**Hand-over after the visit to the university team**

The team has entered a televised challenge: throw toilet paper as far as possible from a modified toilet-paper holder. They want a toilet-paper thrower with a 1.2 m whirling arm on a floor stand. The holder rides on the arm with its roll in it. One machine is needed this year, for a few dozen throws.

What they need:

- **Paper:** household rolls 114 mm wide, 100 mm in diameter, on a 38 mm core, up to 0.17 kg. The paper must stay in one piece between the roll and its flying end. A roll is changed without tools.
- **Throw:** the leading end leaves at 9 m/s or more. The arm is up to speed within 15 turns.
- **Flying parts:** anything that leaves with the paper weighs at most 0.15 kg and has no sharp edge.
- **Stopping:** from full speed, the arm stands still within two turns of a press on the floor stop button. It does the same if the stand loses its supply.
- **Stop buttons:** one on the arm, and one on the floor outside the arm's sweep. The floor button takes a 200 N blow.
- **Hand loads:** with the arm at rest, any lever in reach takes an 80 N push.
- **Floor:** a flat studio floor. Nothing may be bolted to it, and the machine must not tip when it stops.
- **Size:** the stand, without the operator's button, fits on 1.65 by 1.5 m.
- **Mass:** 35 kg at most, as two people carry it in.
- **Supply:** 14.4 V batteries; no mains on the range.
- **Surroundings:** indoors and dry. The range is cleared of people before each throw, and only the team operates the machine.

They have a student workshop and are free to buy parts. How it is made, and by whom, is open.

The designer's answer:

## What the throw asks of the arm

The flying end's centre sits about 0.61 m from the shaft. At 133 rpm (14 rad/s) it moves at 8.5 m/s, just short of the 9 m/s asked. More arm speed would close the gap, but energy grows with its square, and all of it must be braked away. I keep 133 rpm and add a short snap at the tip.

I allow 9 kg for the arm with its shaft. A uniform bar would have 1.1 kg m²; with weight at both ends I take 1.3. The energy is then ½ × 1.3 × 14² = 127 J.

Bare paper weighs almost nothing and stops in the air. So the holder's cutter plate is thrown with it, as the weight that draws the paper out. In 0.8 mm stainless sheet it weighs 90 g, or 0.10 kg with tape and clip.

## A shaft between two side frames

An overhung shaft would need only one frame. It would carry the arm's 88 N about 0.12 m outside the nearer bearing, a moment of 11 N m. Between bearings 348 mm apart the moment is 7 N m, and the stand gets two feet. I choose the second.

The sweep radius is about 670 mm. With the shaft at 775 mm, the tip passes 105 mm above the floor and 80 mm above the level of the floor tubes. The arm runs 60 mm off the middle, which leaves room for the brake on the near side and 15 mm to the far frame's tubes.

The stand needs 19.9 m of 25 × 25 × 2 tube. In steel that is 29 kg, and with the rest the machine would pass 35 kg. In aluminium 6063-T6 it is 9.9 kg. The tubes are sawn, drilled in a jig and TIG-welded. Tubes that the welds close get a vent hole, unless their other holes let the air out. Holes for a plate that spans two welded tubes are drilled after welding.

Welded rails do not end up in line, so the shaft runs in self-aligning 1202 bearings in milled 6061 blocks.

The near top rail takes the braking torque. Its worst section is at the rear bolt of the tower foot: 53 N m over 1,100 mm³ gives 48 MPa, well away from the welds; 6063-T6 yields at about 170 MPa.

## Spinning up

Reaching 127 J in 15 turns (94 rad) takes 1.4 N m plus losses. A 14.4 V gear motor of 1.8 N m at 400 rpm drives the shaft through 16 and 48 teeth, which gives 5.4 N m at 133 rpm. At 5 N m the arm is up to speed in 127 / 5 = 25 rad, about four turns. Slots in the motor bracket tension the belt.

Bare, this belt could draw a finger or a sleeve into its pulleys. A cover of bent 2 mm sheet with a printed cap closes it off outside, at both sides and on top. It is screwed to the motor bracket and to a spacer on the top rail.

## A brake that needs no current

The motor could brake with 15 N m and stop the arm in 1.3 turns, but not with a dead battery. A falling weight can. It weighs 1.9 kg and pulls two bicycle brake levers at 142 mm from their pivot, against 17 mm for the cables: 19 × 142 / 17 / 2 = 79 N a cable.

The calipers multiply this by nine. I take 45% lost in housings and return springs, and pad friction of 0.4. Four pad faces at 72 mm then give 4 × 0.4 × 391 × 0.072 = 45 N m, which stops the arm in 127 / 45 = 2.8 rad.

A spring between weight and levers, with a rubber buffer under the weight, limits the pull to 24 N. The parts are designed for 65 N m:

- The 15 mm C45 shaft sees 98 MPa in torsion, or 110 MPa with the keyway taken off its section (65,000 N mm over 591 mm³). It yields in shear at about 195 MPa.
- The disc hub's key presses with 8.7 kN on 20 × 2 mm, or 217 MPa. In 6061-T6, which yields at about 275 MPa, that would leave little margin. So this hub is of quenched and tempered C45, which yields at about 370 MPa. The two arm hubs are still of 6061-T6, and one of their keys may take nearly the whole torque, so they must change to the same steel.

The weight rests on the 40° ramp of a bolt that a solenoid holds in against a spring. Bolt spring and ramp push back with at most 14 + 16 = 30 N; the seated solenoid holds 60 N. When the current fails, the bolt flies out.

## Snap and release

A U of 2.5 mm spring wire carries a printed cradle, in whose grooves the plate lies. Cocked, it holds 24 N. Each leg bends over 128 mm: 12 × 128 / 1.53 = 1,000 MPa, which suits spring wire only: it breaks at about 1,700 MPa and may bend at 0.7 of that. The stored energy is about ½ × 24 × 0.022 = 0.26 J. If 0.15 kg moves with it, that adds nearly 2 m/s.

A stainless sear holds the cradle and a servo trips it. The whirl pulls the plate outward with 0.10 × 0.61 × 14² = 12 N. A fixed peg in a hole takes this until the snap lifts the plate off. A toggle clamp holds plate and cradle down until the team arms the throw.

## Feeding paper behind the plate

If the plate had to spin up the roll, the paper could tear. A 40 mm rubber roller at 4,000 rpm drives the roll at π × 0.04 × 67 = 8.4 m/s. The plate flies up to 2 m/s faster, so the paper still has to pull the roll along a little. A 30 W motor turns it through a 2:1 belt. Springs pull the roll onto the roller as it runs down.

For a change of roll, an index plunger holds the carrier open. The axle slides out after an R-clip is pulled.

## No cable across the shaft

Slip rings would bring power to the arm, but batteries do it without sliding contacts and help to balance the head. Two packs ride in the tail, with three 6 mm steel balance plates of 0.4 kg each. The stand has two packs of its own.

Both sides use the same controller board. A hardware timer on it cuts the load one second after its last pulse. On the arm an index sensor gives the pulse, so feed and release have power only while the arm turns. On the stand the processor gives it. Each stop button cuts its own board; the stand's also cuts the motor and drops the weight.

Whoever lifts the weight stands by an arm with its brake off, which the program alone must not be able to start. So the motor relay gets its coil current through a hold-to-run start switch. It has a 5 m lead and is used from beyond the arm's reach. Whoever goes to lift the weight first pulls its plug out of the stand. So far the model has only the socket, not the switch and its lead.

## Made once, from stock

For one machine nothing justifies tooling. Most plates are laser-cut 5052 sheet, some of them bent. The arm's rails are slotted 20 × 20 profile, so plates can be shifted while the arm is set up. Hubs and rods are turned. Cradle, lever and servo brackets, weight cup and stop boxes are printed in PETG. Brake, motors, bearings, belts and clamps are bought.

## Assembly and service

1. Weld the stand, then set its rivet nuts.
2. Slide both hubs with their plates onto the shaft before screwing them to the rails, so that the shaft lines them up.
3. Add head, disc, bearing blocks and calipers, then lower the whole arm onto the stand.
4. Build the brake tower, then fit motor, belt, weight, levers and belt cover.
5. Run the brake cables in PTFE-lined housings and set each pad 0.2 mm off the disc.
6. Load a roll and balance the arm.

After each throw the start switch is unplugged, and a hand lifts the weight back onto its bolt.

## Check against the brief

- **Roll 114 × 100 mm, tool-free change:** met.
- **Paper in one piece:** to be tested.
- **9 m/s:** about 10 m/s expected; to be tested.
- **15 turns:** about four at rated torque; losses to be tested.
- **Flying parts:** mass met, 0.10 kg. Tape can come off and would bare a cutter's teeth, so the plate has a straight front edge. Its corners have a 3 mm radius, and all its edges are brushed round before it is bent. Feel them for burrs and check the tape before each throw.
- **Two turns to stop:** missed if a pad is badly set, as told below. With the pads 0.2 mm off the disc, latch and fall take an estimated 0.2 s (160°) and braking another 160°, so just under one turn; to be tested. A lost supply drops the weight in the same way.
- **Stop buttons:** places met, one on the tail and one on a floor pendant outside the sweep. Under 200 N the box top sees about 26 MPa (200 × 31 / 8 N mm over 29 mm³) if the walls hold its edges firmly, and 53 MPa if they give freely, while PETG yields at about 50. So the 3 mm top must be made thicker, and the blow is then to be tested.
- **80 N on any lever:** met by calculation for the brake levers. A push at the very end gives 80 × 66 / 56 = 94 MPa in the lever extension, which yields at about 190, and 6 MPa at the root of the printed bars, where PETG bears about 20 even across its layers. The handles of the two toggle clamps are to be tested.
- **No tipping, no bolts:** met. About 255 N at 0.65 m holds 166 N m against 65 N m.
- **1.65 × 1.5 m:** met, 1,457 × 1,344 mm.
- **35 kg:** about 26 kg estimated; to be weighed.
- **14.4 V batteries:** met.

Weak spots: arm and feed belt have no guards, and the main belt's cover is open toward the frame and at the bottom, where 54 mm above the shelf let a finger reach the motor pulley; all three rely on the cleared range. A hung program stops the arm up to a second later, two turns more. Brake torque depends on housing friction and on the pad gap; with a wider gap the levers run out of travel. A badly set pad could thus leave the arm unbraked, so the weight needs a longer fall, and a softer spring that still keeps the pull within 24 N. Each 0.1 mm more of pad travel takes 0.1 × 9 × 142 / 17 = 7.5 mm of fall. Fall, spring, lever travel and the safety cord beside the spring have to be worked out together, for the widest gap that the pad adjusters allow.

The longer fall, the softer spring, the steel arm hubs, the thicker box top and the start switch with its lead are not yet in the model that follows, and they hold up its release.

design.py (build123d, millimetres) builds the pieces and their assembly, and ends with product, the parts list, where each made piece names the folder of its shop programs. Its other words: bodies: what moves as one, the first standing still; joins: how the copies of a body hold; joints: a tree, each at 0 in the pose drawn; stops: copies that meet at the end of a range; loops: pins that close a linkage; couples: gears, screws, belts and cables; followers: pushed along until they touch; springs: their two ends; cables: drawn only; order: each copy with the way it comes from, and how far; show: about six seconds of the product at work; bends: pressed aside as the other moves; yearly: how many are made in a year; spec: the ratings, loads, sizes and flows of such a product; drives: what moves each axis; tools: tool points with their payload. Part 1 of 4:

FILE: design.py
"""Toilet-paper thrower: a 1.2 m whirling arm with roll feed, wire snap and drop-weight disc brake, on a welded tube stand."""

import math
from collections import defaultdict, namedtuple

from build123d import *


# ---------------------------------------------------------------- stand
TUBE, TUBE_WALL = 25, 2
HALF = TUBE / 2
X_FRONT, X_POST, X_MID, X_REAR = -672, -80, 315, 785
Y_SIDE, Y_OUT = 195, 672
Z_TOP, Z_LOWER, Z_TRAY, Z_SHELF = 730, 590, 235, 300
DIAGONAL_ANGLE, STRUT_ANGLE = 50, 56
Y_LANE, Y_RAIL = Y_SIDE - TUBE, Y_SIDE - HALF
X_POST_MID, X_REAR_MID = X_POST + HALF, X_REAR - HALF
BRACKET_LEG, BRACKET_HOLE, BRACKET_WALL = 55, 34, 4
BRACKET_HEEL, BRACKET_SLOT = 4, 7.5  # the heel clears the weld bead
X_SPARE_BRACKET, SPARE_HOLES, HOLE_STEP = X_MID + HALF, (X_MID + 65, X_MID + 115), 30
TIE_PLATE_X, TIE_PLATE_Z = (0, 28), (Z_LOWER - HALF, Z_TOP - HALF)
GUSSET_SCREWS = [(X_POST_MID, 420), (X_POST_MID, 540), (14, Z_LOWER - HALF)]
THIN, THICK, FOOT = 3, 4, 6  # plate thicknesses
Z_POST_TAPE, TAPE_STRIP, BRACE_TIES = 392, (-300, -233), (-396, -482)

# ---------------------------------------------------------------- index target on its stub post
X_STUB, Z_STUB, STUB_BEAM_LENGTH, STUB_RAIL_LENGTH = -307.5, 812, 120, 105
Z_DECK = Z_STUB + TUBE
DECK_RAIL_SCREWS, DECK_BEAM_SCREW = (-250, -218, -202), (X_STUB, -135)
TARGET_CLAMP_AT, TARGET_CLAMP_REACH, TARGET_CLAMP_LEAN, TARGET_HANDLE = (-270, -152), 68, 30, 70
GUARD_AT, GUARD_SCREWS = (-212, -140), [(-9, -22), (9, -22)]
TARGET_PEGS, TARGET_FACE = [(-286, -104), (-260, -92)], -40
TARGET_FOOT, TARGET_FOOT_DEPTH, DECK_TONGUE = (-320, -245), 88, (-297, -243)  # the target stands by itself when unclamped

# ---------------------------------------------------------------- main shaft, bearings and tower
Z_SHAFT, SHAFT_D, SHAFT_Y = 775, 15, (-325, 350)
KEY, KEY_LENGTH, KEY_DEPTH, KEYWAY_TOP = 5, 25, 3, 9.8  # DIN 6885
BEARING_D, BEARING_WIDTH, BEARING_SHOULDER = 35, 11, 29  # self-aligning 1202, as the welded rails are not in line
PRESS = 0.01  # interference of the bearing seats
BLOCK_HALF, BLOCK_WIDTH, BLOCK_TOP, BLOCK_BOLT = 28, 24, 22, 19
BLOCK_FOOT = Z_TOP + FOOT - Z_SHAFT
Y_BLOCKS = (-152, Y_RAIL)
BLOCK_SIDE_SCREWS = (-10, 13)
FOOT_BOLTS = (-42, 85)
COLLAR_D, COLLAR_LENGTH, COLLAR_NOSE = 28, 12, 20
HUB_FLANGE_D, HUB_FLANGE, HUB_D, HUB_LENGTH, HUB_CIRCLE = 56, 6, 32, 24, 44  # six-bolt bicycle disc circle
HUB_SET_SCREW, HUB_KEY = 15, 11
ARM_PILOT, DISC_PILOT = (24, 3), (33, 1.5)
TOWER_Y, TOWER_SHELF, TOWER_SHELF_Z = (-180, -125), 8, (Z_SHAFT + BLOCK_TOP, 842)
TOWER_SIDE_SCREWS, TOWER_BACK_SCREWS = (-168, -145), (-14, 14)
HOOD_Y, HOOD_SCREWS = -156, (-172, -140)

# ---------------------------------------------------------------- disc brake
Y_DISC, DISC_D, DISC_THICK = -69, 160, 1.8
CALIPER_ANGLES, WING_ANGLES, CALIPER_TAB = (0, 180), (25, 205), 15
IS_RADII, IS_SPACING, IS_ANGLE = (39.9, 78.1), 51, 8  # rear IS mount for a 160 disc; the angle lies between the pads and the inner hole
PAD_R, CALIPER_ARM, CALIPER_ARM_Z, CABLE_STOP = 72, 42, 32, (28, 40)
PAD_GAP = 0.2  # between each pad and the disc, set with the pad adjusters
CALIPER_SPACER = Y_DISC - CALIPER_TAB - TOWER_Y[1] - FOOT
STAY_SCREWS, STAY = [(-10, -29), (10, -29)], TOWER_Y[1] - Y_BLOCKS[0] - BLOCK_WIDTH / 2  # caliper plate to bearing block
ENCODER_GAP, ENCODER_DEPTH, TETHER_SCREW, TETHER_THICK = 2, 16, 48, 0.3
LEVER_PIVOT, LEVER_Y, LEVER_BAR_DROP, LEVER_BAR_D = (-40, 405), (-217, -249), 28, 22.2  # handlebar size
LEVER_CABLE, BLADE_TOP, BLADE_SCREWS, LEVER_SWING = 17, 24, (70, 92), 16.5
Z_LEVER_BAR = LEVER_PIVOT[1] - LEVER_BAR_DROP
LEVER_BRACKET_SCREWS = (Z_LEVER_BAR - 30, Z_LEVER_BAR + 30)
WEIGHT_AT, WEIGHT_D, WEIGHT_HEIGHT, WEIGHT_Z = (85, -250), 70, 65, 258
X_CORD, Y_LEVERS = 102, sum(LEVER_Y) / 2
X_SAFETY_CORD = X_CORD + 10
CUP_HALF, CUP_BOTTOM, CUP_FLOOR, CUP_FLANGE, CUP_TOP, BUFFER = 41, 182, 196, 250, 263, 5
CUP_SCREWS, GUIDE_FOOT, GUIDE_LENGTH = [(-55, -20), (-55, 20)], 186, 140
TRAY_SCREWS = (-275, -330)
CUP_EAR, BUSH_D, BUSH_LENGTH = 68, 10, 10
BOLT_X, BOLT_HEIGHT, BOLT_HEAD, BOLT_RAMP, LATCH_STROKE = (-16, 57), 10, 4, 40, 8
SOLENOID_SIZE, SOLENOID_SCREWS, PLUNGER_HEAD = (66, 40, 32), [(x, y) for x in (-60, -14) for y in (-10, 10)], 2
SOLENOID_AT, Z_LATCH = (BOLT_X[0] - PLUNGER_HEAD - LATCH_STROKE, WEIGHT_AT[1]), Z_TRAY + THICK + SOLENOID_SIZE[2] / 2
Z_EYE, Z_EXTENSION = WEIGHT_Z + WEIGHT_HEIGHT + 15, LEVER_PIVOT[1] + BLADE_TOP
Coil = namedtuple("Coil", "wire d coils free fitted")
LATCH_SPRING = Coil(1, 13, 16, 67, WEIGHT_AT[0] - CUP_EAR - BOLT_X[0] - BOLT_HEAD)  # 14 N, 11 N with the bolt out
BRAKE_SPRING = Coil(1.5, 12, 44, 83, Z_EXTENSION - Z_EYE)  # 8 N, 24 N with the weight on its buffer

# ---------------------------------------------------------------- main drive and the stand's electrics
Pulley = namedtuple("Pulley", "teeth pitch d width flange rim bore hub_d hub screw")
SHAFT_PULLEY = Pulley(48, 5, 75.2, 17, 84, 1.5, SHAFT_D, 32, 12, 5)  # HTD 5M
MOTOR_PULLEY = Pulley(16, 5, 24.3, 17, 30, 1.5, 8, 18, 8, 4)
Y_BELT, BELT_CENTRES, BELT_WIDTH, BELT_BACK = 222, 394, 15, 1.8
Z_MOTOR, Y_MOTOR, MOTOR_SCREW = Z_SHAFT - BELT_CENTRES, 246, 12.4
MOTOR_FOOT_SCREWS = [(x, y) for x in (-28, 28) for y in (270, 292)]
SHELF_LENGTH, SHELF_BRACE_SCREWS, SHELF_BEAM_SCREWS = 255, (215, 420), (-20, 180)
STAND_PACKS, STAND_BOARD = [(58, 280), (93, 280)], (152, 255)
PENDANT_AT, PENDANT_FEET, PENDANT_CLIP, RUBBER_FOOT = (-20, -800), [(x, y) for x in (-50, 28) for y in (-22, 22)], (-45, 9.5), 3
DRIVER_AT, RELAY_AT, FUSE_AT = (-51, 345), (145, 340), (130, 392)
DRIVER_SCREW, TAB_SCREW = 26, 21
COVER_THICK, COVER_SPACER, COVER_Z, COVER_NOTCH, COVER_FLANGE = 2, 50, (358, 834), (39, 411), 43  # the notch lets the gear motor through
COVER_SCREWS, COVER_TOP_SCREW, CAP_SCREWS = [(-28, 421), (28, 421)], (0, Z_TOP - HALF), [(-25, 827), (25, 827)]

# ---------------------------------------------------------------- arm: u toward the tail, v along the shaft, w up
ARM_Y, ARM_TILT = 60, 2.5
RAIL, RAIL_V, RAIL_W = 20, 60, 30
SIDE_V, TOP_W, FLOOR_W = RAIL_V + RAIL / 2, RAIL_W + RAIL / 2, RAIL / 2 - RAIL_W
U_TAIL, U_UPPER, U_LOWER, U_CROSS = 536, -527, -480, -285
HUB_PLATE, HUB_PLATE_HALF = 5, 55
HUB_PLATE_SCREWS = [(u, w) for u in (-44, 44) for w in (-RAIL_W, RAIL_W)]
TAIL_DECK_SCREWS = [(u, v) for u in (445, 505) for v in (-RAIL_V, RAIL_V)]
TAIL_CHEEK_SCREWS = [(510, -RAIL_W), (510, RAIL_W)]
TAIL_TRAY_SCREWS = [(u, v) for u in (250, 480) for v in (-RAIL_V, RAIL_V)]
BALANCE_U, BALANCE_SIZE, BALANCE_COUNT, BALANCE_BOLTS = 488, (88, 100), 3, (-30, 30)
PACK_SIZE, PACK_CORNER, TIE_THICK, TIE_WIDTH = (135, 47, 24), 11, 1.2, 4
FLAT_PACK, EDGE_PACK, ARM_STOP = (338, PACK_SIZE[1] / 2 - SIDE_V), (348, 34), (303, 0)
RAIL_TIES, PACK_TIES = (-43, 2, 47), (-38, 38)
ARM_FUSE, LEAD_TIES = (256, -12), (-230, -130, 130, 200)
STOP_BOX, STOP_SCREW = (56, 36, 48), 22
BELLY_SCREWS = [(u, v) for u in (-455, -310) for v in (-RAIL_V, RAIL_V)]
BOARD_SIZE, BOARD_THICK, BOARD_SPACER, ARM_BOARD = (100, 70), 1.6, 8, (-350, 0)
BOARD_HOLE, BOARD_HOLES = 3.2, [(x, y) for x in (-45, 45) for y in (-30, 30)]
SOCKETS = {"battery": (42, 15), "stop": (42, -2), "load": (-42, 15), "servo": (-43, -8), "sensor": (-26, -29), "driver": (6, -29), "start": (26, -29)}
MID_DECK_SCREWS = [(U_CROSS, 5), (U_CROSS, 35), (-180, RAIL_V)]
U_SENSOR, SENSOR_SCREWS = -331.5, (-11, 11)
SENSOR_PLATE_SCREWS = [(-384, RAIL_W), (U_SENSOR, -RAIL_W)]

# ---------------------------------------------------------------- head: paper feed
PAPER_WIDTH, ROLL_D, CORE_D = 114, 100, 38
ROLLER_AT, ROLLER_D, ROLLER_CORE_D, CHEEK_TIP = (-599, -93), 40, 25, 29
ROLL_BEARING_ANGLE, ROLL_PINCH = 101.5, 0.2
ROLL_AT = tuple(c + ((ROLL_D + ROLLER_D) / 2 - ROLL_PINCH) * f(math.radians(ROLL_BEARING_ANGLE)) for c, f in zip(ROLLER_AT, (math.cos, math.sin)))
CARRIER_PIVOT, CARRIER_TIE, SPRING_ANCHOR, CARRIER_STOP, CARRIER_SWING = (-544, -2), (-544, -30), (-410, -30), (-521, -29), 18
HOLD_OPEN_AT, HOLD_OPEN, HOLD_PIN_D, HOLD_STROKE, HOLD_THREAD = (-580, -10), 8, 5, 6, 6
ROD_D, CARRIER_WIDTH, AXLE_SPACER, DRUM_PLAY = 8, 126, 8, 0.3
LINK_FACE = CARRIER_WIDTH / 2 + THIN
AXLE_D, AXLE_TIP, CLIP_V, CLIP_WIRE = ROD_D - 0.05, LINK_FACE + 3.5, LINK_FACE + 1, 1.4
SMALL_BEARING_D, SMALL_BEARING_WIDTH, SMALL_FLANGE = 16, 5, 1.1  # 688 and F688
DRUM_LENGTH, DRUM_D, DRUM_BORE = 2 * (LINK_FACE - AXLE_SPACER - DRUM_PLAY), 37, 13
GRIP_RING_D, GRIP_RING_CORD, GRIP_RING_Z, GRIP_GROOVE = 33, 3, 9, 4.15  # O-rings take up the scatter of card cores
SPRING_V, POST_D, HOOK_GROOVE, HOOK_GROOVE_D = (-41, 41), 5, 1.85, 6
POST_EYE = RAIL_V - RAIL / 2 - SPRING_V[1]
ROLL_SPRING = Coil(1.4, 12, 38, 74, SPRING_ANCHOR[0] - CARRIER_TIE[0] - (ROD_D + POST_D) / 2)
FEED_MOTOR_AT, FEED_MOTOR_SCREW, FEED_BELT_V = (-515, 0), 12.5, 86
FEED_ANGLE = math.degrees(math.atan2(FEED_MOTOR_AT[1] - ROLLER_AT[1], FEED_MOTOR_AT[0] - ROLLER_AT[0]))
ROLLER_PULLEY = Pulley(40, 2, 25, 7, 30, 1, ROD_D, 16, 7, 3)  # 2GT
FEED_PULLEY = Pulley(20, 2, 12.2, 7, 16, 1, 3.2, 14, 7, 3)
ROLLER_SHOULDER, ROLLER_ENDS, FLAT_DEPTH = SIDE_V - SMALL_FLANGE - 0.3, (-74.5, 91), 0.5
CHEEK_SCREWS = [(-519, RAIL_W), (-497.5, RAIL_W), (-411, RAIL_W), (-468, -RAIL_W), (-411, -RAIL_W)]
CHEEK_WINDOW, CHEEK_SPARE_HOLES = 38, [(-487, -RAIL_W), (-454.5, RAIL_W), (-433, RAIL_W), (-449, -RAIL_W), (-430, -RAIL_W)]
HEAD_DECK_SCREWS = [(-519, -RAIL_V), (-497, -RAIL_V), (-519, RAIL_V), (-440, RAIL_V)]
HOLDER_SCREWS, HOLDER_FRONT, HOLDER_BOSS = [(-553, v) for v in (-45, -14, 14, 45)], -559, 8
U_CHEEK_PIN, U_DECK_PIN, SPRING_PIN = -476, -508, (4, 16)  # keep roller and roll parallel

# ---------------------------------------------------------------- head: snap and release
DECK_W = TOP_W + THIN
U_CLAMP, RISER, CLAMP_REACH, CLAMP_HANDLE, CLAMP_SWING = -514, 28, 38, 44, 60
CLAMP_PIVOT, CLAMP_TIP, CLAMP_FOOT, GRIP_LENGTH = 28, 9, 2, 32
CLAMP_SCREWS = [(x, y) for x in (-7, 7) for y in (-12.5, 12.5)]
HORN, HORN_ANGLE, HORN_TOP, RELEASE_SWING, PIN_SHOULDER, LINK_V, LINK_WIDTH = 22, 60, 43, 15, 3.4, -THIN / 2, 9
SERVO_EAR, SERVO_HEIGHT, SERVO_BRACKET, SERVO_FOOT, SERVO_LEADS = 27, 35, 10, 12, (33, 7)
SERVO_EAR_SCREWS = [(x, y) for x in (-14, 34) for y in (-5, 5)]
SERVO_FOOT_SCREWS = (-13, 33)
SERVO_V, HORN_AT = LINK_V - PIN_SHOULDER - HORN_TOP, (U_CLAMP, TOP_W - SERVO_HEIGHT)
WIRE_D, WIRE_BEND, WIRE_V, SNAP_SWING = 2.5, 5, (-24, 24), 15  # cocked with 24 N, at 1000 MPa
WIRE_ROOT_W, WIRE_TIP_W = DECK_W + FOOT + WIRE_D / 2, 71
WIRE_PATH = [(-441, WIRE_ROOT_W), (-502, WIRE_ROOT_W), (-568, WIRE_TIP_W), (-598, WIRE_TIP_W)]  # each leg, from root to tip
U_WIRE_BAR, WIRE_BAR_SCREWS = -452, [v + side for v in WIRE_V for side in (-4.5, 4.5)]
CUTTER_THICK, CUTTER_HALF, CUTTER_U, CUTTER_LIP, LIP_ANGLE = 0.8, 58, (-634, -544), 34, 32
CUTTER_W = DECK_W + RISER + CLAMP_TIP - CUTTER_THICK
TAPE_THICK, TAPE_WIDTH, PAPER_THICK, PAPER_CLIP = 0.3, 25, 0.2, (22, 51)
CRADLE_U, CRADLE_SOCKET, CRADLE_NOTCH, CRADLE_GROOVE = (-600, CUTTER_U[1] + 2), 20, (9, 35), 31
SEAR_AT, SEAR_CRANK, SEAR_ANGLE, SEAR_BITE, SEAR_BLOCK = (-585, 51), 12, 58, 2.5, 8
DOWEL_D, DOWEL_LENGTH, CATCH_AT = 3, 28, (SEAR_AT[0] - 1, WIRE_TIP_W)  # ahead of the pivot, so that the wire draws the sear shut
PEG_AT, PEG_TOP, PEG_HOLE = (-571, (PIN_SHOULDER + SEAR_BLOCK) / 2), CUTTER_W + CUTTER_THICK + 2, 7
SEAR_BLOCK_SCREWS = [(PEG_AT[0] + u, PEG_AT[1]) for u in (-6, 6)]

# ================================================================ shared features
X, Y, Z = Vector(1, 0, 0), Vector(0, 1, 0), Vector(0, 0, 1)
CUT, ON_FLOOR = Mode.SUBTRACT, (Align.CENTER, Align.CENTER, Align.MIN)
PITCH = {3: 0.5, 4: 0.7, 5: 0.8, 6: 1, 8: 1, 16: 1}
CLEAR = {3: 3.4, 4: 4.5, 5: 5.5, 6: 6.6}
PILOT = 2.4  # for 2.9 tapping screws in prints
RIVET_NUT_D, RIVET_NUT_HEAD, RIVET_NUT_LENGTH = 6, 7, 9  # M4 with a countersunk head

Bore = namedtuple("Bore", "at along d depth kind", defaults=["drill"])  # kind: drill, sunk, ream, tap (through), blind (tapped) or pocket (blind and plain)
Tube = namedtuple("Tube", "length bores bevels", defaults=[(), (0, 0)])
Bend = namedtuple("Bend", "x side angle radius k die")  # its zone starts at x and runs toward side


def sin(degrees):
    return math.sin(math.radians(degrees))


def cos(degrees):
    return math.cos(math.radians(degrees))


def tan(degrees):
    return math.tan(math.radians(degrees))


def turned(point, degrees, about=(0, 0)):
    x, y = point
    return about[0] + x * cos(degrees) - y * sin(degrees), about[1] + x * sin(degrees) + y * cos(degrees)


def bearing_of(a, b):
    return math.degrees(math.atan2(b[1] - a[1], b[0] - a[0]))


def shifted(points, by):
    return [(x + by[0], y + by[1]) for x, y in points]


def block(x0, x1, y0, y1, z0, z1, mode=Mode.ADD):
    with Locations(((x0 + x1) / 2, (y0 + y1) / 2, (z0 + z1) / 2)):
        Box(abs(x1 - x0), abs(y1 - y0), abs(z1 - z0), mode=mode)


def pin(at, along, d, length, mode=Mode.ADD):
    with Locations(Plane(at, z_dir=along)):
        Cylinder(d / 2, length, align=ON_FLOOR, mode=mode)


def disc(d, z0, z1, at=(0, 0), mode=Mode.ADD):
    pin((*at, z0), Z, d, z1 - z0, mode)


def prism(corners, z0, z1, radius=0, mode=Mode.ADD):
    with BuildSketch(Plane.XY.offset(z0)) as section:
        outline(corners, radius)
    extrude(section.sketch, z1 - z0, mode=mode)


def lathe(profile):
    """A body of revolution about z, from (radius, z) corners."""
    with BuildSketch(Plane.XZ) as section:
        Polygon(*profile, align=None)
    revolve(section.sketch, Axis.Z)


def drill(bores):
    for b in bores:
        pin(b.at, b.along, b.d, b.depth, CUT)
        if b.kind == "sunk":
            with Locations(Plane(b.at, z_dir=b.along)):
                Cone(RIVET_NUT_HEAD / 2, 0, RIVET_NUT_HEAD / 2, align=ON_FLOOR, mode=CUT)
        if b.kind in ("blind", "pocket"):
            pitch = PITCH[b.d] if b.kind == "blind" else 0
            core, depth = b.d - pitch, b.depth + 3 * pitch
            pin(b.at, b.along, core, depth, CUT)
            with Locations(Plane(Vector(b.at) + Vector(b.along) * depth, z_dir=b.along)):
                Cone(core / 2, 0, core / 2 / tan(59), align=ON_FLOOR, mode=CUT)


def through(points, d, thickness, kind="tap"):
    return [Bore((x, y, thickness), -Z, d, thickness, kind) for x, y in points]


def outline(corners, radius=0):
    Polygon(*corners, align=None)
    if radius:
        fillet(vertices(), radius)


def panel(x0, x1, y0, y1, radius=3, mode=Mode.ADD):
    with Locations(((x0 + x1) / 2, (y0 + y1) / 2)):
        RectangleRounded(x1 - x0, y1 - y0, radius, mode=mode)


def holes(points, d):
    with Locations(*points):
        Circle(d / 2, mode=CUT)


def slots(points, length, width, angle=0):
    with Locations(*points):
        SlotOverall(length, width, rotation=angle, mode=CUT)


def wrapped(circles):
    """The outline that a band takes round (centre, radius) circles, listed anticlockwise."""
    normals = []
    for (a, ra), (b, rb) in zip(circles, circles[1:] + circles[:1]):
        normals.append(bearing_of(a, b) - math.degrees(math.acos((ra - rb) / math.dist(a, b))))
    edges = []
    for k, (centre, r) in enumerate(circles):
        enters, leaves = normals[k - 1], normals[k - 1] + (normals[k] - normals[k - 1]) % 360
        onward, r_onward = circles[(k + 1) % len(circles)]
        edges.append(Edge.make_three_point_arc(*(turned((r, 0), a, centre) for a in (enters, (enters + leaves) / 2, leaves))))
        edges.append(Edge.make_line(turned((r, 0), leaves, centre), turned((r_onward, 0), leaves, onward)))
    return Face(Wire(edges))


def allowance(bend, thickness):
    return math.radians(abs(bend.angle)) * (bend.radius + bend.k * thickness)


def fold(blank, thickness, bends):
    """Folds a flat blank along bends that run parallel to y."""
    flat = Solid.extrude(blank.face(), Z * thickness)
    between = lambda a, b: flat & Solid.make_box(abs(b - a), 2000, 100, Plane((min(a, b), -1000, -50)))
    ends = {-1: -2000, 1: 2000} | {b.side: b.x for b in bends}
    add(between(ends[-1], ends[1]))
    for b in bends:
        zone, up = b.side * allowance(b, thickness), math.copysign(1, b.angle)
        span = between(b.x, b.x + zone).bounding_box()
        axis = Axis((b.x, 0, thickness + b.radius if up > 0 else -b.radius), (0, -b.side * up, 0))
        section = Face(Wire.make_polygon([(b.x, span.min.Y, 0), (b.x, span.max.Y, 0), (b.x, span.max.Y, thickness), (b.x, span.min.Y, thickness)]))
        revolve(section, axis, abs(b.angle))
        add(between(b.x + zone, b.side * 2000).translate((-zone, 0, 0)).rotate(axis, abs(b.angle)))


# ================================================================ stand tubes
def nut_hole(x, face):
    return Bore(X * x + face * HALF, -face, RIVET_NUT_D, TUBE_WALL, "sunk")


def spare_hole(x, face):
    return Bore(X * x + face * HALF, -face, CLEAR[4], TUBE_WALL)


def hole_rows(first, count):
    """Holes at half steps, in the near and the upper face by turns."""
    return [spare_hole(first + k * HOLE_STEP / 2, Z if k % 2 else -Y) for k in range(count)]


def vent(x):
    return Bore(X * x - Z * HALF, Z, 3, TUBE_WALL)


def leaning(angle):
    """A tube from the top of the floor frame to the face of a post."""
    length = (Z_TOP - TUBE - HALF / cos(angle)) / sin(angle)
    return Tube(length, [vent(length / 2)], (angle - 90, angle))


def brace(top, screws):
    """A level tube from a pivot post to its strut."""
    length = (Z_TOP - TUBE / cos(STRUT_ANGLE) - top + HALF) / tan(STRUT_ANGLE)
    return Tube(length, [vent(50), *(nut_hole(abs(y) - Y_SIDE, Z) for y in screws)], (0, STRUT_ANGLE - 90))


X_REAR_BRACKET, OUTRIGGER = X_REAR - TUBE - BRACKET_HOLE, Y_OUT - TUBE - Y_SIDE
Z_STUB_FOOT = Z_TOP - (X_POST - X_STUB) * tan(DIAGONAL_ANGLE)
BASE_RAIL = Tube(X_REAR - X_FRONT, [nut_hole(TUBE + BRACKET_HOLE, Y), nut_hole(X_POST - BRACKET_HOLE - X_FRONT, -Y), nut_hole(X_REAR_BRACKET - X_FRONT, -Y)])
FRONT_TUBE = Tube(2 * Y_LANE, [nut_hole(x, -Y) for x in (BRACKET_HOLE, 2 * Y_LANE - BRACKET_HOLE)])
CROSS_TUBE = Tube(2 * Y_LANE, [vent(Y_LANE)])
OUTRIGGER_TUBE = Tube(OUTRIGGER, [nut_hole(x, Y) for x in (BRACKET_HOLE, OUTRIGGER - BRACKET_HOLE)])
MIDDLE_TUBE = Tube(OUTRIGGER, [vent(100)])
FAR_OUTRIGGER_RAIL = Tube(X_REAR - X_POST, [nut_hole(X_REAR_BRACKET - X_POST, -Y)])
NEAR_OUTRIGGER_RAIL = Tube(X_REAR - X_POST, [nut_hole(X_REAR_BRACKET - X_POST, Y), nut_hole(X_SPARE_BRACKET - BRACKET_HOLE - X_POST, Z), *(spare_hole(x - X_POST, Z) for x in SPARE_HOLES)])
POST = Tube(Z_TOP - 2 * TUBE, [vent(100)])
BRAKE_POST = Tube(POST.length, [*POST.bores, *(nut_hole(z - TUBE, Z) for z in LEVER_BRACKET_SCREWS), *(nut_hole(z - TUBE, -Z) for _, z in GUSSET_SCREWS[:2])])
NEAR_TOP_RAIL = Tube(X_REAR - X_POST, [*(nut_hole(x - X_POST, -Y) for x in TIE_PLATE_X), *(nut_hole(x - X_POST, Z) for x in FOOT_BOLTS),
                                       *hole_rows(103 - X_POST, 2), spare_hole(118 + HOLE_STEP - X_POST, Z)])
FAR_TOP_RAIL = Tube(X_REAR - X_POST, [nut_hole(COVER_TOP_SCREW[0] - X_POST, Y),
                                      *(Bore((x - X_POST, 0, s * HALF), -Z * s, d, TUBE_WALL) for x in (-BLOCK_BOLT, BLOCK_BOLT) for s, d in ((1, CLEAR[6]), (-1, 11)))])
LOWER_RAIL = Tube(X_REAR - X_POST - 2 * TUBE, [*(nut_hole(x - X_POST - TUBE, -Y) for x in TIE_PLATE_X), nut_hole(GUSSET_SCREWS[2][0] - X_POST - TUBE, Y),
                                               *hole_rows(75 - X_POST - TUBE, 13)])
DIAGONAL, STRUT = leaning(DIAGONAL_ANGLE), leaning(STRUT_ANGLE)
TRAY_BRACE, SHELF_BRACE = brace(Z_TRAY, TRAY_SCREWS), brace(Z_SHELF, SHELF_BRACE_SCREWS)
SHELF_BEAM = Tube(SHELF_LENGTH, [nut_hole(x - X_POST - TUBE, Z) for x in SHELF_BEAM_SCREWS])
STUB_POST = Tube(Z_STUB - Z_STUB_FOOT, [vent(200)], (DIAGONAL_ANGLE, 0))
STUB_BEAM = Tube(STUB_BEAM_LENGTH, [*(Bore((RAIL / 2, s * HALF, HALF - RAIL / 2), -Y * s, d, TUBE_WALL) for s, d in ((-1, CLEAR[5]), (1, 10))), nut_hole(DECK_BEAM_SCREW[1] + Y_SIDE, Z)])
TUBES_WITH_NUTS = {"Base rail": BASE_RAIL, "Front tube": FRONT_TUBE, "Outrigger tube": OUTRIGGER_TUBE, "Far outrigger rail": FAR_OUTRIGGER_RAIL,
                   "Near outrigger rail": NEAR_OUTRIGGER_RAIL, "Brake post": BRAKE_POST, "Near top rail": NEAR_TOP_RAIL, "Far top rail": FAR_TOP_RAIL, "Lower rail": LOWER_RAIL,
                   "Tray brace": TRAY_BRACE, "Shelf brace": SHELF_BRACE, "Shelf beam": SHELF_BEAM, "Stub beam": STUB_BEAM}


def square_tube(tube):
    start, end = (HALF * tan(b) for b in tube.bevels)
    with BuildPart() as part:
        with BuildSketch(Plane.XZ):
            Polygon((-start, -HALF), (tube.length - end, -HALF), (tube.length + end, HALF), (start, HALF), align=None)
        extrude(amount=HALF, both=True)
        inside = HALF - TUBE_WALL
        block(-TUBE, tube.length + TUBE, -inside, inside, -inside, inside, CUT)
        drill(tube.bores)
    return part.part


def make_base_rail():
    return square_tube(BASE_RAIL)


def make_front_tube():
    return square_tube(FRONT_TUBE)


def make_cross_tube():
    return square_tube(CROSS_TUBE)


def make_outrigger_tube():
    return square_tube(OUTRIGGER_TUBE)


def make_middle_tube():
    return square_tube(MIDDLE_TUBE)


def make_far_outrigger_rail():
    return square_tube(FAR_OUTRIGGER_RAIL)


def make_near_outrigger_rail():
    return square_tube(NEAR_OUTRIGGER_RAIL)


def make_post():
    return square_tube(POST)


def make_brake_post():
    return square_tube(BRAKE_POST)


def make_near_top_rail():
    return square_tube(NEAR_TOP_RAIL)


def make_far_top_rail():
    return square_tube(FAR_TOP_RAIL)


def make_lower_rail():
    return square_tube(LOWER_RAIL)


def make_diagonal():
    return square_tube(DIAGONAL)


def make_strut():
    return square_tube(STRUT)


def make_tray_brace():
    return square_tube(TRAY_BRACE)


def make_shelf_brace():
    return square_tube(SHELF_BRACE)


def make_shelf_beam():
    return square_tube(SHELF_BEAM)


def make_stub_post():
    return square_tube(STUB_POST)


def make_stub_beam():
    return square_tube(STUB_BEAM)


# ================================================================ slotted profile, 20 x 20 with 6 mm slots
RAIL_CORE = 4.2
SLOT_SIDE = [(10, -10), (10, -3), (8, -3), (8, -6), (7, -6), (4, -3), (4, 3), (7, 6), (8, 6), (8, 3), (10, 3)]
RAIL_OUTLINE = [turned(p, a) for a in (0, 90, 180, 270) for p in SLOT_SIDE]
UPPER_RAIL = Tube(U_TAIL - U_UPPER, [Bore((U_CROSS - U_UPPER, RAIL / 2, 0), -Y, CLEAR[5], RAIL), Bore((U_CHEEK_PIN - U_UPPER, RAIL / 2, 0), -Y, SPRING_PIN[0], RAIL),
                                     Bore((U_DECK_PIN - U_UPPER, 0, RAIL / 2), -Z, SPRING_PIN[0], RAIL)])
UNDER_RAIL = Tube(U_TAIL - U_LOWER)
CROSS_RAIL = Tube(2 * RAIL_V - RAIL, [Bore((0, 0, 0), X, 5, 14, "tap"), Bore((2 * RAIL_V - RAIL, 0, 0), -X, 5, 14, "tap")])
STUB_RAIL = Tube(STUB_RAIL_LENGTH, [Bore((0, 0, 0), X, 5, 18, "tap")])


def slotted_rail(rail):
    with BuildPart() as part:
        with BuildSketch(Plane.YZ):
            Polygon(*RAIL_OUTLINE, align=None)
            Circle(RAIL_CORE / 2, mode=CUT)
        extrude(amount=rail.length)
        drill(rail.bores)
    return part.part


def make_upper_rail():
    return slotted_rail(UPPER_RAIL)


def make_under_rail():
    return slotted_rail(UNDER_RAIL)


def make_cross_rail():
    return slotted_rail(CROSS_RAIL)


def make_stub_rail():
    return slotted_rail(STUB_RAIL)


# ================================================================ plates of the stand
def make_tie_plate():
    """Ties the two near rails together under the brake tower."""
    middle = sum(TIE_PLATE_X) / 2
    with BuildPart() as part:
        with BuildSketch():
            panel(middle - 28, middle + 28, Z_LOWER - TUBE, Z_TOP)
            holes([(x, z) for x in TIE_PLATE_X for z in TIE_PLATE_Z], CLEAR[4])
            holes([(middle, z) for z in range(607, 700, 28)], 16)
            holes([(middle + s * 19, z) for s in (-1, 1) for z in range(600, 700, 16)], CLEAR[4])
        extrude(amount=THICK)
    return part.part


def make_post_gusset():
    with BuildPart() as part:
        with BuildSketch():
            outline([(X_POST, 400), (X_POST + 60, 400), (28, 450), (28, Z_LOWER), (X_POST, Z_LOWER)], 4)
            holes(GUSSET_SCREWS, CLEAR[4])
        extrude(amount=THIN)
    return part.part


def make_tower_foot():
    with BuildPart() as part:
        with BuildSketch():
            outline([(-52, -Y_SIDE), (95, -Y_SIDE), (95, -Y_LANE), (36, TOWER_Y[1] - 1), (-36, TOWER_Y[1] - 1), (-52, -Y_LANE)], 3)
            holes([(x, -Y_RAIL) for x in FOOT_BOLTS], CLEAR[4])
            holes([(x, Y_BLOCKS[0]) for x in (-BLOCK_BOLT, BLOCK_BOLT)], CLEAR[6])
        extrude(amount=FOOT)
    return part.part


def make_bearing_shim():
    with BuildPart() as part:
        with BuildSketch():
            panel(-40, 40, -HALF, HALF)
            holes([(-BLOCK_BOLT, 0), (BLOCK_BOLT, 0)], CLEAR[6])
        extrude(amount=FOOT)
    return part.part


TOWER_SHELF_MID = [z + TOWER_SHELF / 2 for z in TOWER_SHELF_Z]
TOWER_SIDE_HOLES = [*((Y_BLOCKS[0], Z_SHAFT + z) for z in BLOCK_SIDE_SCREWS), *((y, z) for y in TOWER_SIDE_SCREWS for z in TOWER_SHELF_MID)]
TOWER_SHELF_BORES = [*(Bore((s * BLOCK_HALF, y, TOWER_SHELF / 2), -X * s, 4, 9, "blind") for s in (-1, 1) for y in TOWER_SIDE_SCREWS),
                     *(Bore((x, TOWER_Y[1], TOWER_SHELF / 2), -Y, 4, 9, "blind") for x in TOWER_BACK_SCREWS),
                     *through([(0, y) for y in HOOD_SCREWS], CLEAR[3], TOWER_SHELF, "drill")]


def make_tower_side():
    with BuildPart() as part:
        with BuildSketch():
            panel(*TOWER_Y, Z_TOP + FOOT, TOWER_SHELF_MID[1] + 7, 2)
            holes(TOWER_SIDE_HOLES, CLEAR[4])
        extrude(amount=THIN)
    return part.part


def make_tower_shelf():
    with BuildPart() as part:
        with BuildSketch():
            panel(-BLOCK_HALF, BLOCK_HALF, *TOWER_Y, 1)
        extrude(amount=TOWER_SHELF)
        drill(TOWER_SHELF_BORES)
    return part.part


IS_SPAN = math.degrees(math.acos((IS_RADII[0] ** 2 + IS_RADII[1] ** 2 - IS_SPACING ** 2) / (2 * math.prod(IS_RADII))))
CALIPER_HOLES = [turned((IS_RADII[0], 0), IS_ANGLE), turned((IS_RADII[1], 0), IS_ANGLE + IS_SPAN)]
CALIPER_PLATE_SCREWS = [(x, z - Z_SHAFT) for x in TOWER_BACK_SCREWS for z in TOWER_SHELF_MID]
CALIPER_PLATE_SPARES = [(s * x, s * z) for s in (-1, 1) for x, z in ((42, 24), (42, 39), (78, 26))]
CALIPER_PLATE_BORES = (through([(0, -TETHER_SCREW)], 3, FOOT) + through(CALIPER_PLATE_SCREWS + CALIPER_PLATE_SPARES, CLEAR[4], FOOT, "drill")
                       + through(STAY_SCREWS, CLEAR[5], FOOT, "drill"))


def make_caliper_plate():
    """Held above the shaft by the tower's shelves and below it by the bearing block."""
    with BuildPart() as part:
        with BuildSketch():
            outline([p for a, s in zip(WING_ANGLES, (1, -1)) for p in (turned((109, -34), a), turned((109, 34), a), (-38 * s, 79 * s))], 4)
            holes([(0, 0)], 22)
            holes([turned(p, a) for a in CALIPER_ANGLES for p in CALIPER_HOLES], CLEAR[6])
        extrude(amount=FOOT)
        drill(CALIPER_PLATE_BORES)
    return part.part


BRAKE_TRAY_BORES = through(shifted(CUP_SCREWS, WEIGHT_AT), 4, THICK)


def make_brake_tray():
    edge = WEIGHT_AT[0] - CUP_HALF
    with BuildPart() as part:
        with BuildSketch():
            outline([(-102, -Y_SIDE - 5), (-102, -342), (10, -342), (edge, -310), (edge, -Y_SIDE - 5)], 4)
            panel(-26, 14, -285, -215, mode=CUT)
            holes([*((X_POST_MID, y) for y in TRAY_SCREWS), *shifted(SOLENOID_SCREWS, SOLENOID_AT)], CLEAR[4])
        extrude(amount=THICK)
        drill(BRAKE_TRAY_BORES)
    return part.part


def make_latch_bolt():
    """The weight's rim stands on its ramp."""
    (tail, tip), neck = BOLT_X, BOLT_X[0] + BOLT_HEAD
    rim, low, high = WEIGHT_AT[0] - WEIGHT_D / 2 + WEIGHT_EDGE, Z_LATCH - BOLT_HEIGHT / 2, Z_LATCH + BOLT_HEIGHT / 2
    ramp = [(tip, WEIGHT_Z - (tip - rim) * tan(BOLT_RAMP)), (rim - (high - WEIGHT_Z) / tan(BOLT_RAMP), high)]
    with BuildPart() as part:
        with BuildSketch():
            outline([(tail, low - 3), (neck, low - 3), (neck, low), (tip, low), *ramp, (neck, high), (neck, high + 3), (tail, high + 3)], 0.5)
        extrude(amount=THIN)
    return part.part


EXTENSION_SCREWS = [(LEVER_PIVOT[0] + x, y) for x in BLADE_SCREWS for y in LEVER_Y]


def make_lever_extension():
    with BuildPart() as part:
        with BuildSketch():
            outline([(20, Y_LEVERS - 22), (62, Y_LEVERS - 22), (X_SAFETY_CORD + 6, Y_LEVERS - 6), (X_SAFETY_CORD + 6, Y_LEVERS + 6), (62, Y_LEVERS + 22), (20, Y_LEVERS + 22)], 3)
            holes(EXTENSION_SCREWS, CLEAR[3])
            holes([(X_CORD, Y_LEVERS)], 4)
            holes([(X_SAFETY_CORD, Y_LEVERS)], 3)
        extrude(amount=THIN)
    return part.part


def tie_holes(pack, along):
    """The two holes of each tie beside a pack that stands on edge."""
    return [turned((x, s * (PACK_SIZE[2] + TIE_THICK) / 2), along, pack) for x in PACK_TIES for s in (-1, 1)]


SHELF_SCREWS = [*((X_POST_MID, y) for y in SHELF_BRACE_SCREWS), *((x, Y_RAIL) for x in SHELF_BEAM_SCREWS)]
STAND_BOARD_HOLES = [turned(p, 90, STAND_BOARD) for p in BOARD_HOLES]
DRIVER_SCREWS = shifted([(0, -DRIVER_SCREW), (0, DRIVER_SCREW)], DRIVER_AT)
TAB_SCREWS = [(x + TAB_SCREW, y) for x, y in (RELAY_AT, FUSE_AT)]
STOP_SCREWS = [(-STOP_SCREW, 0), (STOP_SCREW, 0)]
MOTOR_SHELF_BORES = through(MOTOR_FOOT_SCREWS, 4, THICK) + through(STAND_BOARD_HOLES + DRIVER_SCREWS + TAB_SCREWS, 3, THICK)


def make_motor_shelf():
    post, end = X_POST + TUBE + 5, X_POST + TUBE + SHELF_LENGTH
    with BuildPart() as part:
        with BuildSketch():
            outline([(post, Y_LANE), (end, Y_LANE), (end, 385), (140, 438), (X_POST, 438), (X_POST, Y_SIDE + 5), (post, Y_SIDE + 5)], 4)
            holes(SHELF_SCREWS, CLEAR[4])
            holes([p for pack in STAND_PACKS for p in tie_holes(pack, 90)], CLEAR[4])
        extrude(amount=THICK)
        drill(MOTOR_SHELF_BORES)
    return part.part


def make_pendant_plate():
    """Carries the stand's stop button."""
    with BuildPart() as part:
        with BuildSketch():
            panel(-58, 36, -30, 30, 6)
            holes(STOP_SCREWS, THICK)
        extrude(amount=THICK)
    return part.part


MOTOR_BRACKET_BENDS = [Bend(-9, 1, 90, 5, 0.43, 25)]
MOTOR_FACE_SCREWS = [(x, y) for x in (-MOTOR_SCREW, MOTOR_SCREW) for y in (-MOTOR_SCREW, MOTOR_SCREW)]


def motor_bracket_blank():
    """Slots let the motor down to tension the belt."""
    bend = MOTOR_BRACKET_BENDS[0]
    axis = bend.x + allowance(bend, THICK) + Z_MOTOR - Z_SHELF - 2 * THICK - bend.radius
    with BuildSketch() as blank:
        panel(-60, axis + 50, -37, 37, 5)
        holes([(axis + z - Z_MOTOR, x) for x, z in COVER_SCREWS], CLEAR[4])
        holes([(Y_MOTOR - THICK - y, x) for x, y in MOTOR_FOOT_SCREWS], CLEAR[4])
        slots([(axis, 0)], 21, 15)
        slots(shifted(MOTOR_FACE_SCREWS, (axis, 0)), 10.5, CLEAR[4])
    return blank.sketch


def make_motor_bracket():
    blank = motor_bracket_blank()
    with BuildPart() as part:
        fold(blank, THICK, MOTOR_BRACKET_BENDS)
    return part.part


BELT_COVER_BENDS = [Bend(-43, -1, 90, 3, 0.43, 16), Bend(43, 1, 90, 3, 0.43, 16)]


def belt_cover_blank():
    bend, (notch, foot) = BELT_COVER_BENDS[1], COVER_NOTCH
    edge = bend.x + allowance(bend, COVER_THICK) + COVER_FLANGE
    with BuildSketch() as blank:
        panel(-edge, edge, *COVER_Z)
        panel(-notch, notch, COVER_Z[0] - 10, foot, 2, CUT)
        holes([(0, Z_SHAFT)], SHAFT_D + 5)
        holes([COVER_TOP_SCREW, *COVER_SCREWS], CLEAR[4])
        holes(CAP_SCREWS, CLEAR[3])
    return blank.sketch


def make_belt_cover():
    """Keeps hands and sleeves out of the main belt."""
    blank = belt_cover_blank()
    with BuildPart() as part:
        fold(blank, COVER_THICK, BELT_COVER_BENDS)
    return part.part


TARGET_CLAMP_SCREWS = [turned(p, -90, TARGET_CLAMP_AT) for p in CLAMP_SCREWS]
TARGET_DECK_BOLTS = TARGET_CLAMP_SCREWS + shifted(GUARD_SCREWS, GUARD_AT)
Y_STUB_RAIL = RAIL / 2 - Y_SIDE


def make_target_deck():
    end, inner = X_STUB + HALF + STUB_RAIL_LENGTH, STUB_BEAM_LENGTH - Y_SIDE
    tongue = [(DECK_TONGUE[1], inner), (DECK_TONGUE[1], TARGET_FACE - 2), (DECK_TONGUE[0], TARGET_FACE - 2), (DECK_TONGUE[0], inner)]
    with BuildPart() as part:
        with BuildSketch():
            outline([(-296, -Y_SIDE), (end, -Y_SIDE), (end, -125), *tongue, (X_STUB - HALF, inner), (X_STUB - HALF, -150), (-296, -165)], 3)
            holes([*((x, Y_STUB_RAIL) for x in DECK_RAIL_SCREWS), DECK_BEAM_SCREW, *TARGET_DECK_BOLTS], CLEAR[4])
            holes(TARGET_PEGS, 5.4)
        extrude(amount=THIN)
    return part.part


GUARD_BENDS = [Bend(-7, 1, 90, 4, 0.43, 20)]


def clamp_guard_blank():
    top = GUARD_BENDS[0].x + allowance(GUARD_BENDS[0], THIN) + 48
    with BuildSketch() as blank:
        outline([(-29, -17), (14, -17), (top, -9), (top, 9), (14, 17), (-29, 17)], 3)
        holes([(y, x) for x, y in GUARD_SCREWS], CLEAR[4])
        holes([(top - 10, 0), (top - 28, 0)], 6)
    return blank.sketch


def make_clamp_guard():
    """Keeps a hand at the target clamp away from the brake disc."""
    blank = clamp_guard_blank()
    with BuildPart() as part:
        fold(blank, THIN, GUARD_BENDS)
    return part.part


# ================================================================ plates of the arm
ARM_HUB_HOLES = [turned((HUB_CIRCLE / 2, 0), a) for a in (60, 120, 240, 300)]
DISC_HOLES = [turned((HUB_CIRCLE / 2, 0), a) for a in range(30, 360, 60)]


def make_hub_plate():
    with BuildPart() as part:
        with BuildSketch():
            panel(-HUB_PLATE_HALF, HUB_PLATE_HALF, -TOP_W, TOP_W, 4)
            holes([(0, 0)], ARM_PILOT[0] + 0.2)
            holes([(u, w) for w, u in ARM_HUB_HOLES], CLEAR[5])
            holes(HUB_PLATE_SCREWS, HUB_PLATE)
        extrude(amount=HUB_PLATE)
    return part.part


def make_tail_deck():
    with BuildPart() as part:
        with BuildSketch():
            panel(424, U_TAIL, -SIDE_V, SIDE_V)
            holes(TAIL_DECK_SCREWS, CLEAR[4])
        extrude(amount=THIN)
    return part.part


def make_tail_cheek():
    with BuildPart() as part:
        with BuildSketch():
            panel(484, U_TAIL, -TOP_W, TOP_W)
            holes(TAIL_CHEEK_SCREWS, CLEAR[4])
        extrude(amount=THIN)
    return part.part


TAIL_TRAY_BORES = through([turned((TAB_SCREW, 0), -90, ARM_FUSE)], 3, THICK)


def make_tail_tray():
    """Carries the packs, the stop button and the balance plates."""
    with BuildPart() as part:
        with BuildSketch():
            panel(238, U_TAIL, -SIDE_V, SIDE_V)
            holes(TAIL_TRAY_SCREWS, CLEAR[4])
            holes([(BALANCE_U + u, 0) for u in BALANCE_BOLTS], CLEAR[6])
            holes(shifted(STOP_SCREWS, ARM_STOP), THICK)
            holes(tie_holes(EDGE_PACK, 0), CLEAR[4])
            holes([(FLAT_PACK[0] + u, PACK_SIZE[1] - SIDE_V + TIE_THICK / 2) for u in RAIL_TIES], CLEAR[4])
        extrude(amount=THICK)
        drill(TAIL_TRAY_BORES)
    return part.part


def make_balance_plate():
    with BuildPart() as part:
        with BuildSketch():
            RectangleRounded(*BALANCE_SIZE, 4)
            holes([(u, 0) for u in BALANCE_BOLTS], CLEAR[6])
        extrude(amount=FOOT)
    return part.part


BELLY_PLATE_BORES = through(shifted(BOARD_HOLES, ARM_BOARD), 3, THIN)


def make_belly_plate():
    with BuildPart() as part:
        with BuildSketch():
            panel(-500, -292, -SIDE_V, SIDE_V)
            holes(BELLY_SCREWS, CLEAR[4])
            panel(-480, -412, -38, 38, 10, CUT)
            panel(ARM_BOARD[0] - 34, ARM_BOARD[0] + 34, -38, 38, 10, CUT)
        extrude(amount=THIN)
        drill(BELLY_PLATE_BORES)
    return part.part


MID_DECK_BENDS = [Bend(-311, -1, 90, 4, 0.43, 20), Bend(-157, 1, 90, 4, 0.43, 20)]


def mid_deck_blank():
    (front, rear), zone = (b.x for b in MID_DECK_BENDS), allowance(MID_DECK_BENDS[0], THIN)
    with BuildSketch() as blank:
        outline([(front - zone - 10, -15), (rear + zone + 10, -15), (rear + zone + 24, SIDE_V), (front - zone - 24, SIDE_V)], 3)
        holes(MID_DECK_SCREWS, CLEAR[4])
        slots([(-248, 28)], 50, 12)
        slots([(-218, 2)], 28, 10)
        slots([(-192, 34)], 44, 14)
    return blank.sketch


def make_mid_deck():
    blank = mid_deck_blank()
    with BuildPart() as part:
        fold(blank, THIN, MID_DECK_BENDS)
    return part.part


def make_sensor_plate():
    with BuildPart() as part:
        with BuildSketch():
            outline([(-397, 12), (U_SENSOR - 12, 8), (U_SENSOR - 12, -44), (U_SENSOR + 12, -44), (U_SENSOR + 12, 24), (-380, TOP_W), (-397, TOP_W)], 2)
            holes(SENSOR_PLATE_SCREWS, CLEAR[4])
            holes([(U_SENSOR, 0)], 9)
            holes([(U_SENSOR, w) for w in SENSOR_SCREWS], CLEAR[3])
        extrude(amount=THIN)
    return part.part


CHEEK_BORES = through([ROLLER_AT], SMALL_BEARING_D - PRESS, THIN, "ream") + through([(U_CHEEK_PIN, RAIL_W)], SPRING_PIN[0], THIN, "drill") + through([CARRIER_STOP], 4, THIN)
FAR_CHEEK_BORES = CHEEK_BORES + through([HOLD_OPEN_AT], 8, THIN)
FEED_MOTOR_SCREWS = [turned((0, s * FEED_MOTOR_SCREW), FEED_ANGLE, FEED_MOTOR_AT) for s in (-1, 1)]


def cheek_sketch():
    with BuildSketch() as sketch:
        outline([(-532, TOP_W), (-540, -44), (-400, -44), (-400, TOP_W)], 3)
        add(wrapped([(ROLLER_AT, CHEEK_TIP), ((-521, -35), 8), ((-528, TOP_W - 4), 4)]))
        holes([*CHEEK_SCREWS, *CHEEK_SPARE_HOLES], CLEAR[4])
        holes([turned((r, 0), 52.5, ROLLER_AT) for r in (29, 64)], 26)
    return sketch.sketch


def make_near_cheek():
    sketch = cheek_sketch()
    with BuildPart() as part:
        extrude(sketch, THIN)
        disc(CHEEK_WINDOW, 0, THIN, FEED_MOTOR_AT, CUT)
        drill(CHEEK_BORES)
    return part.part


def make_far_cheek():
    """Carries the feed motor in slots, and in an ear the plunger that holds the carrier open."""
    sketch = cheek_sketch()
    with BuildPart() as part:
        with BuildSketch():
            add(sketch)
            add(wrapped([(HOLD_OPEN_AT, 9), ((-569, -18), 11)]))
            slots([FEED_MOTOR_AT], 17, 13.4, FEED_ANGLE)
            slots(FEED_MOTOR_SCREWS, 7, CLEAR[3], FEED_ANGLE)
        extrude(amount=THIN)
        drill(FAR_CHEEK_BORES)
    return part.part


ROLL_LINK_BORES = through([ROLL_AT], 10.1, THIN, "drill")


def make_roll_link():
    """It swings in until the core lies on the roller; with no roll in, its heel lands on a post in the cheek."""
    with BuildPart() as part:
        with BuildSketch():
            add(wrapped([(ROLL_AT, 16), (CARRIER_TIE, 7), ((-548, 12), 10)]))
            holes([CARRIER_TIE, CARRIER_PIVOT], CLEAR[4])
            holes([turned((HOLD_OPEN_AT[0] - CARRIER_PIVOT[0], HOLD_OPEN_AT[1] - CARRIER_PIVOT[1]), HOLD_OPEN, CARRIER_PIVOT)], HOLD_PIN_D + 0.4)
        extrude(amount=THIN)
        drill(ROLL_LINK_BORES)
    return part.part


RISER_SCREWS = shifted(CLAMP_SCREWS, (U_CLAMP, 0))
RELEASE_SERVO_SCREWS = [(U_CLAMP + x, SERVO_V + SERVO_FOOT) for x in SERVO_FOOT_SCREWS]

DECK_PINS = [(U_DECK_PIN, v) for v in (-RAIL_V, RAIL_V)]
HEAD_DECK_BORES = through([(U_WIRE_BAR, v) for v in WIRE_BAR_SCREWS], 3, THIN) + through(DECK_PINS, SPRING_PIN[0], THIN, "drill")
SEAR_PIN, HORN_PIN = turned((SEAR_CRANK, 0), SEAR_ANGLE, SEAR_AT), turned((HORN, 0), HORN_ANGLE, HORN_AT)
RELEASE_LINK, LINK_ANGLE, LINK_MID_V = math.dist(SEAR_PIN, HORN_PIN), bearing_of(SEAR_PIN, HORN_PIN), LINK_V - PIN_SHOULDER / 2


def make_head_deck():
    with BuildPart() as part:
        with BuildSketch():
            outline([(-590, -SIDE_V), (-484, -SIDE_V), (-378, -5), (-398, SIDE_V), (-590, SIDE_V)], 3)
            holes(HEAD_DECK_SCREWS + RISER_SCREWS + SEAR_BLOCK_SCREWS, CLEAR[4])
            holes(HOLDER_SCREWS + RELEASE_SERVO_SCREWS, CLEAR[3])
            slots([(-422, 8)], 48, 30)
            slots([(-539, LINK_MID_V)], 36, 5)  # for the release link
        extrude(amount=THIN)
        drill(HEAD_DECK_BORES)
    return part.part


WIRE_BAR_BORES = through([(0, v) for v in WIRE_BAR_SCREWS], CLEAR[3], FOOT, "drill")


def make_wire_bar():
    """Two clamp the root of the snap wire between them, so that its legs flex clear of the deck."""
    with BuildPart() as part:
        with BuildSketch():
            panel(-6, 6, -35, 35, 2)
        extrude(amount=FOOT)
        drill(WIRE_BAR_BORES)
    return part.part


def make_release_link():
    """From the servo's horn to the sear."""
    with BuildPart() as part:
        with BuildSketch():
            SlotCenterToCenter(RELEASE_LINK, LINK_WIDTH)
            holes([(s * RELEASE_LINK / 2, 0) for s in (-1, 1)], 4.2)
        extrude(amount=THIN)
    return part.part


SEAR_BORES = through([SEAR_AT], 4.1, THIN, "drill") + through([SEAR_PIN], 3, THIN)


def make_sear():
    """Its nose lies over the cradle's catch pin and lets it go all at once."""
    throat, nose, face = CATCH_AT[0] - DOWEL_D / 2 - 0.2, CATCH_AT[0] + SEAR_BITE, CATCH_AT[1] + DOWEL_D / 2
    (u, w), back = SEAR_AT, throat - 6
    with BuildPart() as part:
        with BuildSketch():
            outline([(u - 5, w), (u + 2, w), (u + 2, w + 11), (throat, w + 16), (throat, face), (nose, face), (nose, face + 1), (throat, face + 5), (back, face + 5), (back, w + 8)], 0.4)
            add(wrapped([(SEAR_AT, 5.5), (SEAR_PIN, 4.5)]))
        extrude(amount=THIN)
        drill(SEAR_BORES)
    return part.part


SEAR_BLOCK_TOPS = (SEAR_AT[1] + 6, PEG_TOP - DOWEL_LENGTH / 2)
SEAR_BLOCK_BORES = [*through([SEAR_AT], 3, SEAR_BLOCK), Bore((PEG_AT[0], SEAR_BLOCK_TOPS[1], SEAR_BLOCK / 2), -Y, DOWEL_D + 0.1, DOWEL_LENGTH / 2, "pocket"),
                    *(Bore((u, DECK_W, SEAR_BLOCK / 2), Y, 4, 8.5, "blind") for u, _ in SEAR_BLOCK_SCREWS)]


def make_sear_block():
    """Carries the sear, and the peg that holds the cutter plate against the whirl until the snap lifts it off."""
    front, peg, (low, high) = SEAR_AT[0] - 5, PEG_AT[0], SEAR_BLOCK_TOPS
    with BuildPart() as part:
        with BuildSketch():
            outline([(front, DECK_W), (peg + 12, DECK_W), (peg + 12, low), (peg + 4.5, low), (peg + 4.5, high), (peg - 4.5, high), (peg - 4.5, low), (front, low)], 1)
        extrude(amount=SEAR_BLOCK)
        drill(SEAR_BLOCK_BORES)
    return part.part


CUTTER_BENDS = [Bend(CUTTER_U[0], -1, -LIP_ANGLE, 2, 0.43, 8)]


def cutter_plate_blank():
    with BuildSketch() as blank:
        panel(CUTTER_U[0] - CUTTER_LIP, CUTTER_U[1], -CUTTER_HALF, CUTTER_HALF)
        holes([(PEG_AT[0] - (PEG_HOLE - DOWEL_D) / 2 + 0.2, PEG_AT[1])], PEG_HOLE)
    return blank.sketch


def make_cutter_plate():
    """It is thrown, as the weight that draws the paper after it; it has no teeth, and its edges are brushed round."""
    blank = cutter_plate_blank()
    with BuildPart() as part:
        fold(blank, CUTTER_THICK, CUTTER_BENDS)
    return part.part


# ================================================================ turned and milled pieces
SHAFT_LENGTH = SHAFT_Y[1] - SHAFT_Y[0]
Y_HUBS = (ARM_Y - SIDE_V - HUB_PLATE, ARM_Y + SIDE_V + HUB_PLATE)
KEYS_Y = (Y_DISC + HUB_KEY, Y_HUBS[0] - HUB_KEY, Y_HUBS[1] + HUB_KEY, Y_BELT + 8)
EDGE, SHAFT_EDGE, DRUM_EDGE, WEIGHT_EDGE = 0.5, 1, 1, 1.5  # lead-in chamfers


def bar_profile(d, z0, z1, bore=0, edge=EDGE):
    r, b = d / 2, bore / 2
    inside = [(b + edge, z1), (b, z1 - edge), (b, z0 + edge), (b + edge, z0)] if bore else [(0, z1), (0, z0)]
    return [(r - edge, z0), (r, z0 + edge), (r, z1 - edge), (r - edge, z1), *inside]


def make_main_shaft():
    with BuildPart() as part:
        lathe(bar_profile(SHAFT_D, 0, SHAFT_LENGTH, edge=SHAFT_EDGE))
        with BuildSketch(Plane.YZ.offset(SHAFT_D / 2 - KEY_DEPTH)):
            with Locations(*((0, y - SHAFT_Y[0]) for y in KEYS_Y)):
                SlotOverall(KEY_LENGTH, KEY, rotation=90)
        extrude(amount=KEY, mode=CUT)
    return part.part


def hub_profile(pilot):
    (d, height), r, flange, boss = pilot, SHAFT_D / 2, HUB_FLANGE_D / 2, HUB_D / 2
    return [(d / 2 - EDGE, -height), (d / 2, EDGE - height), (d / 2, 0), (flange - EDGE, 0), (flange, EDGE), (flange, HUB_FLANGE - EDGE), (flange - EDGE, HUB_FLANGE),
            (boss, HUB_FLANGE), (boss, HUB_LENGTH - EDGE), (boss - EDGE, HUB_LENGTH), (r + EDGE, HUB_LENGTH), (r, HUB_LENGTH - EDGE), (r, EDGE - height), (r + EDGE, -height)]
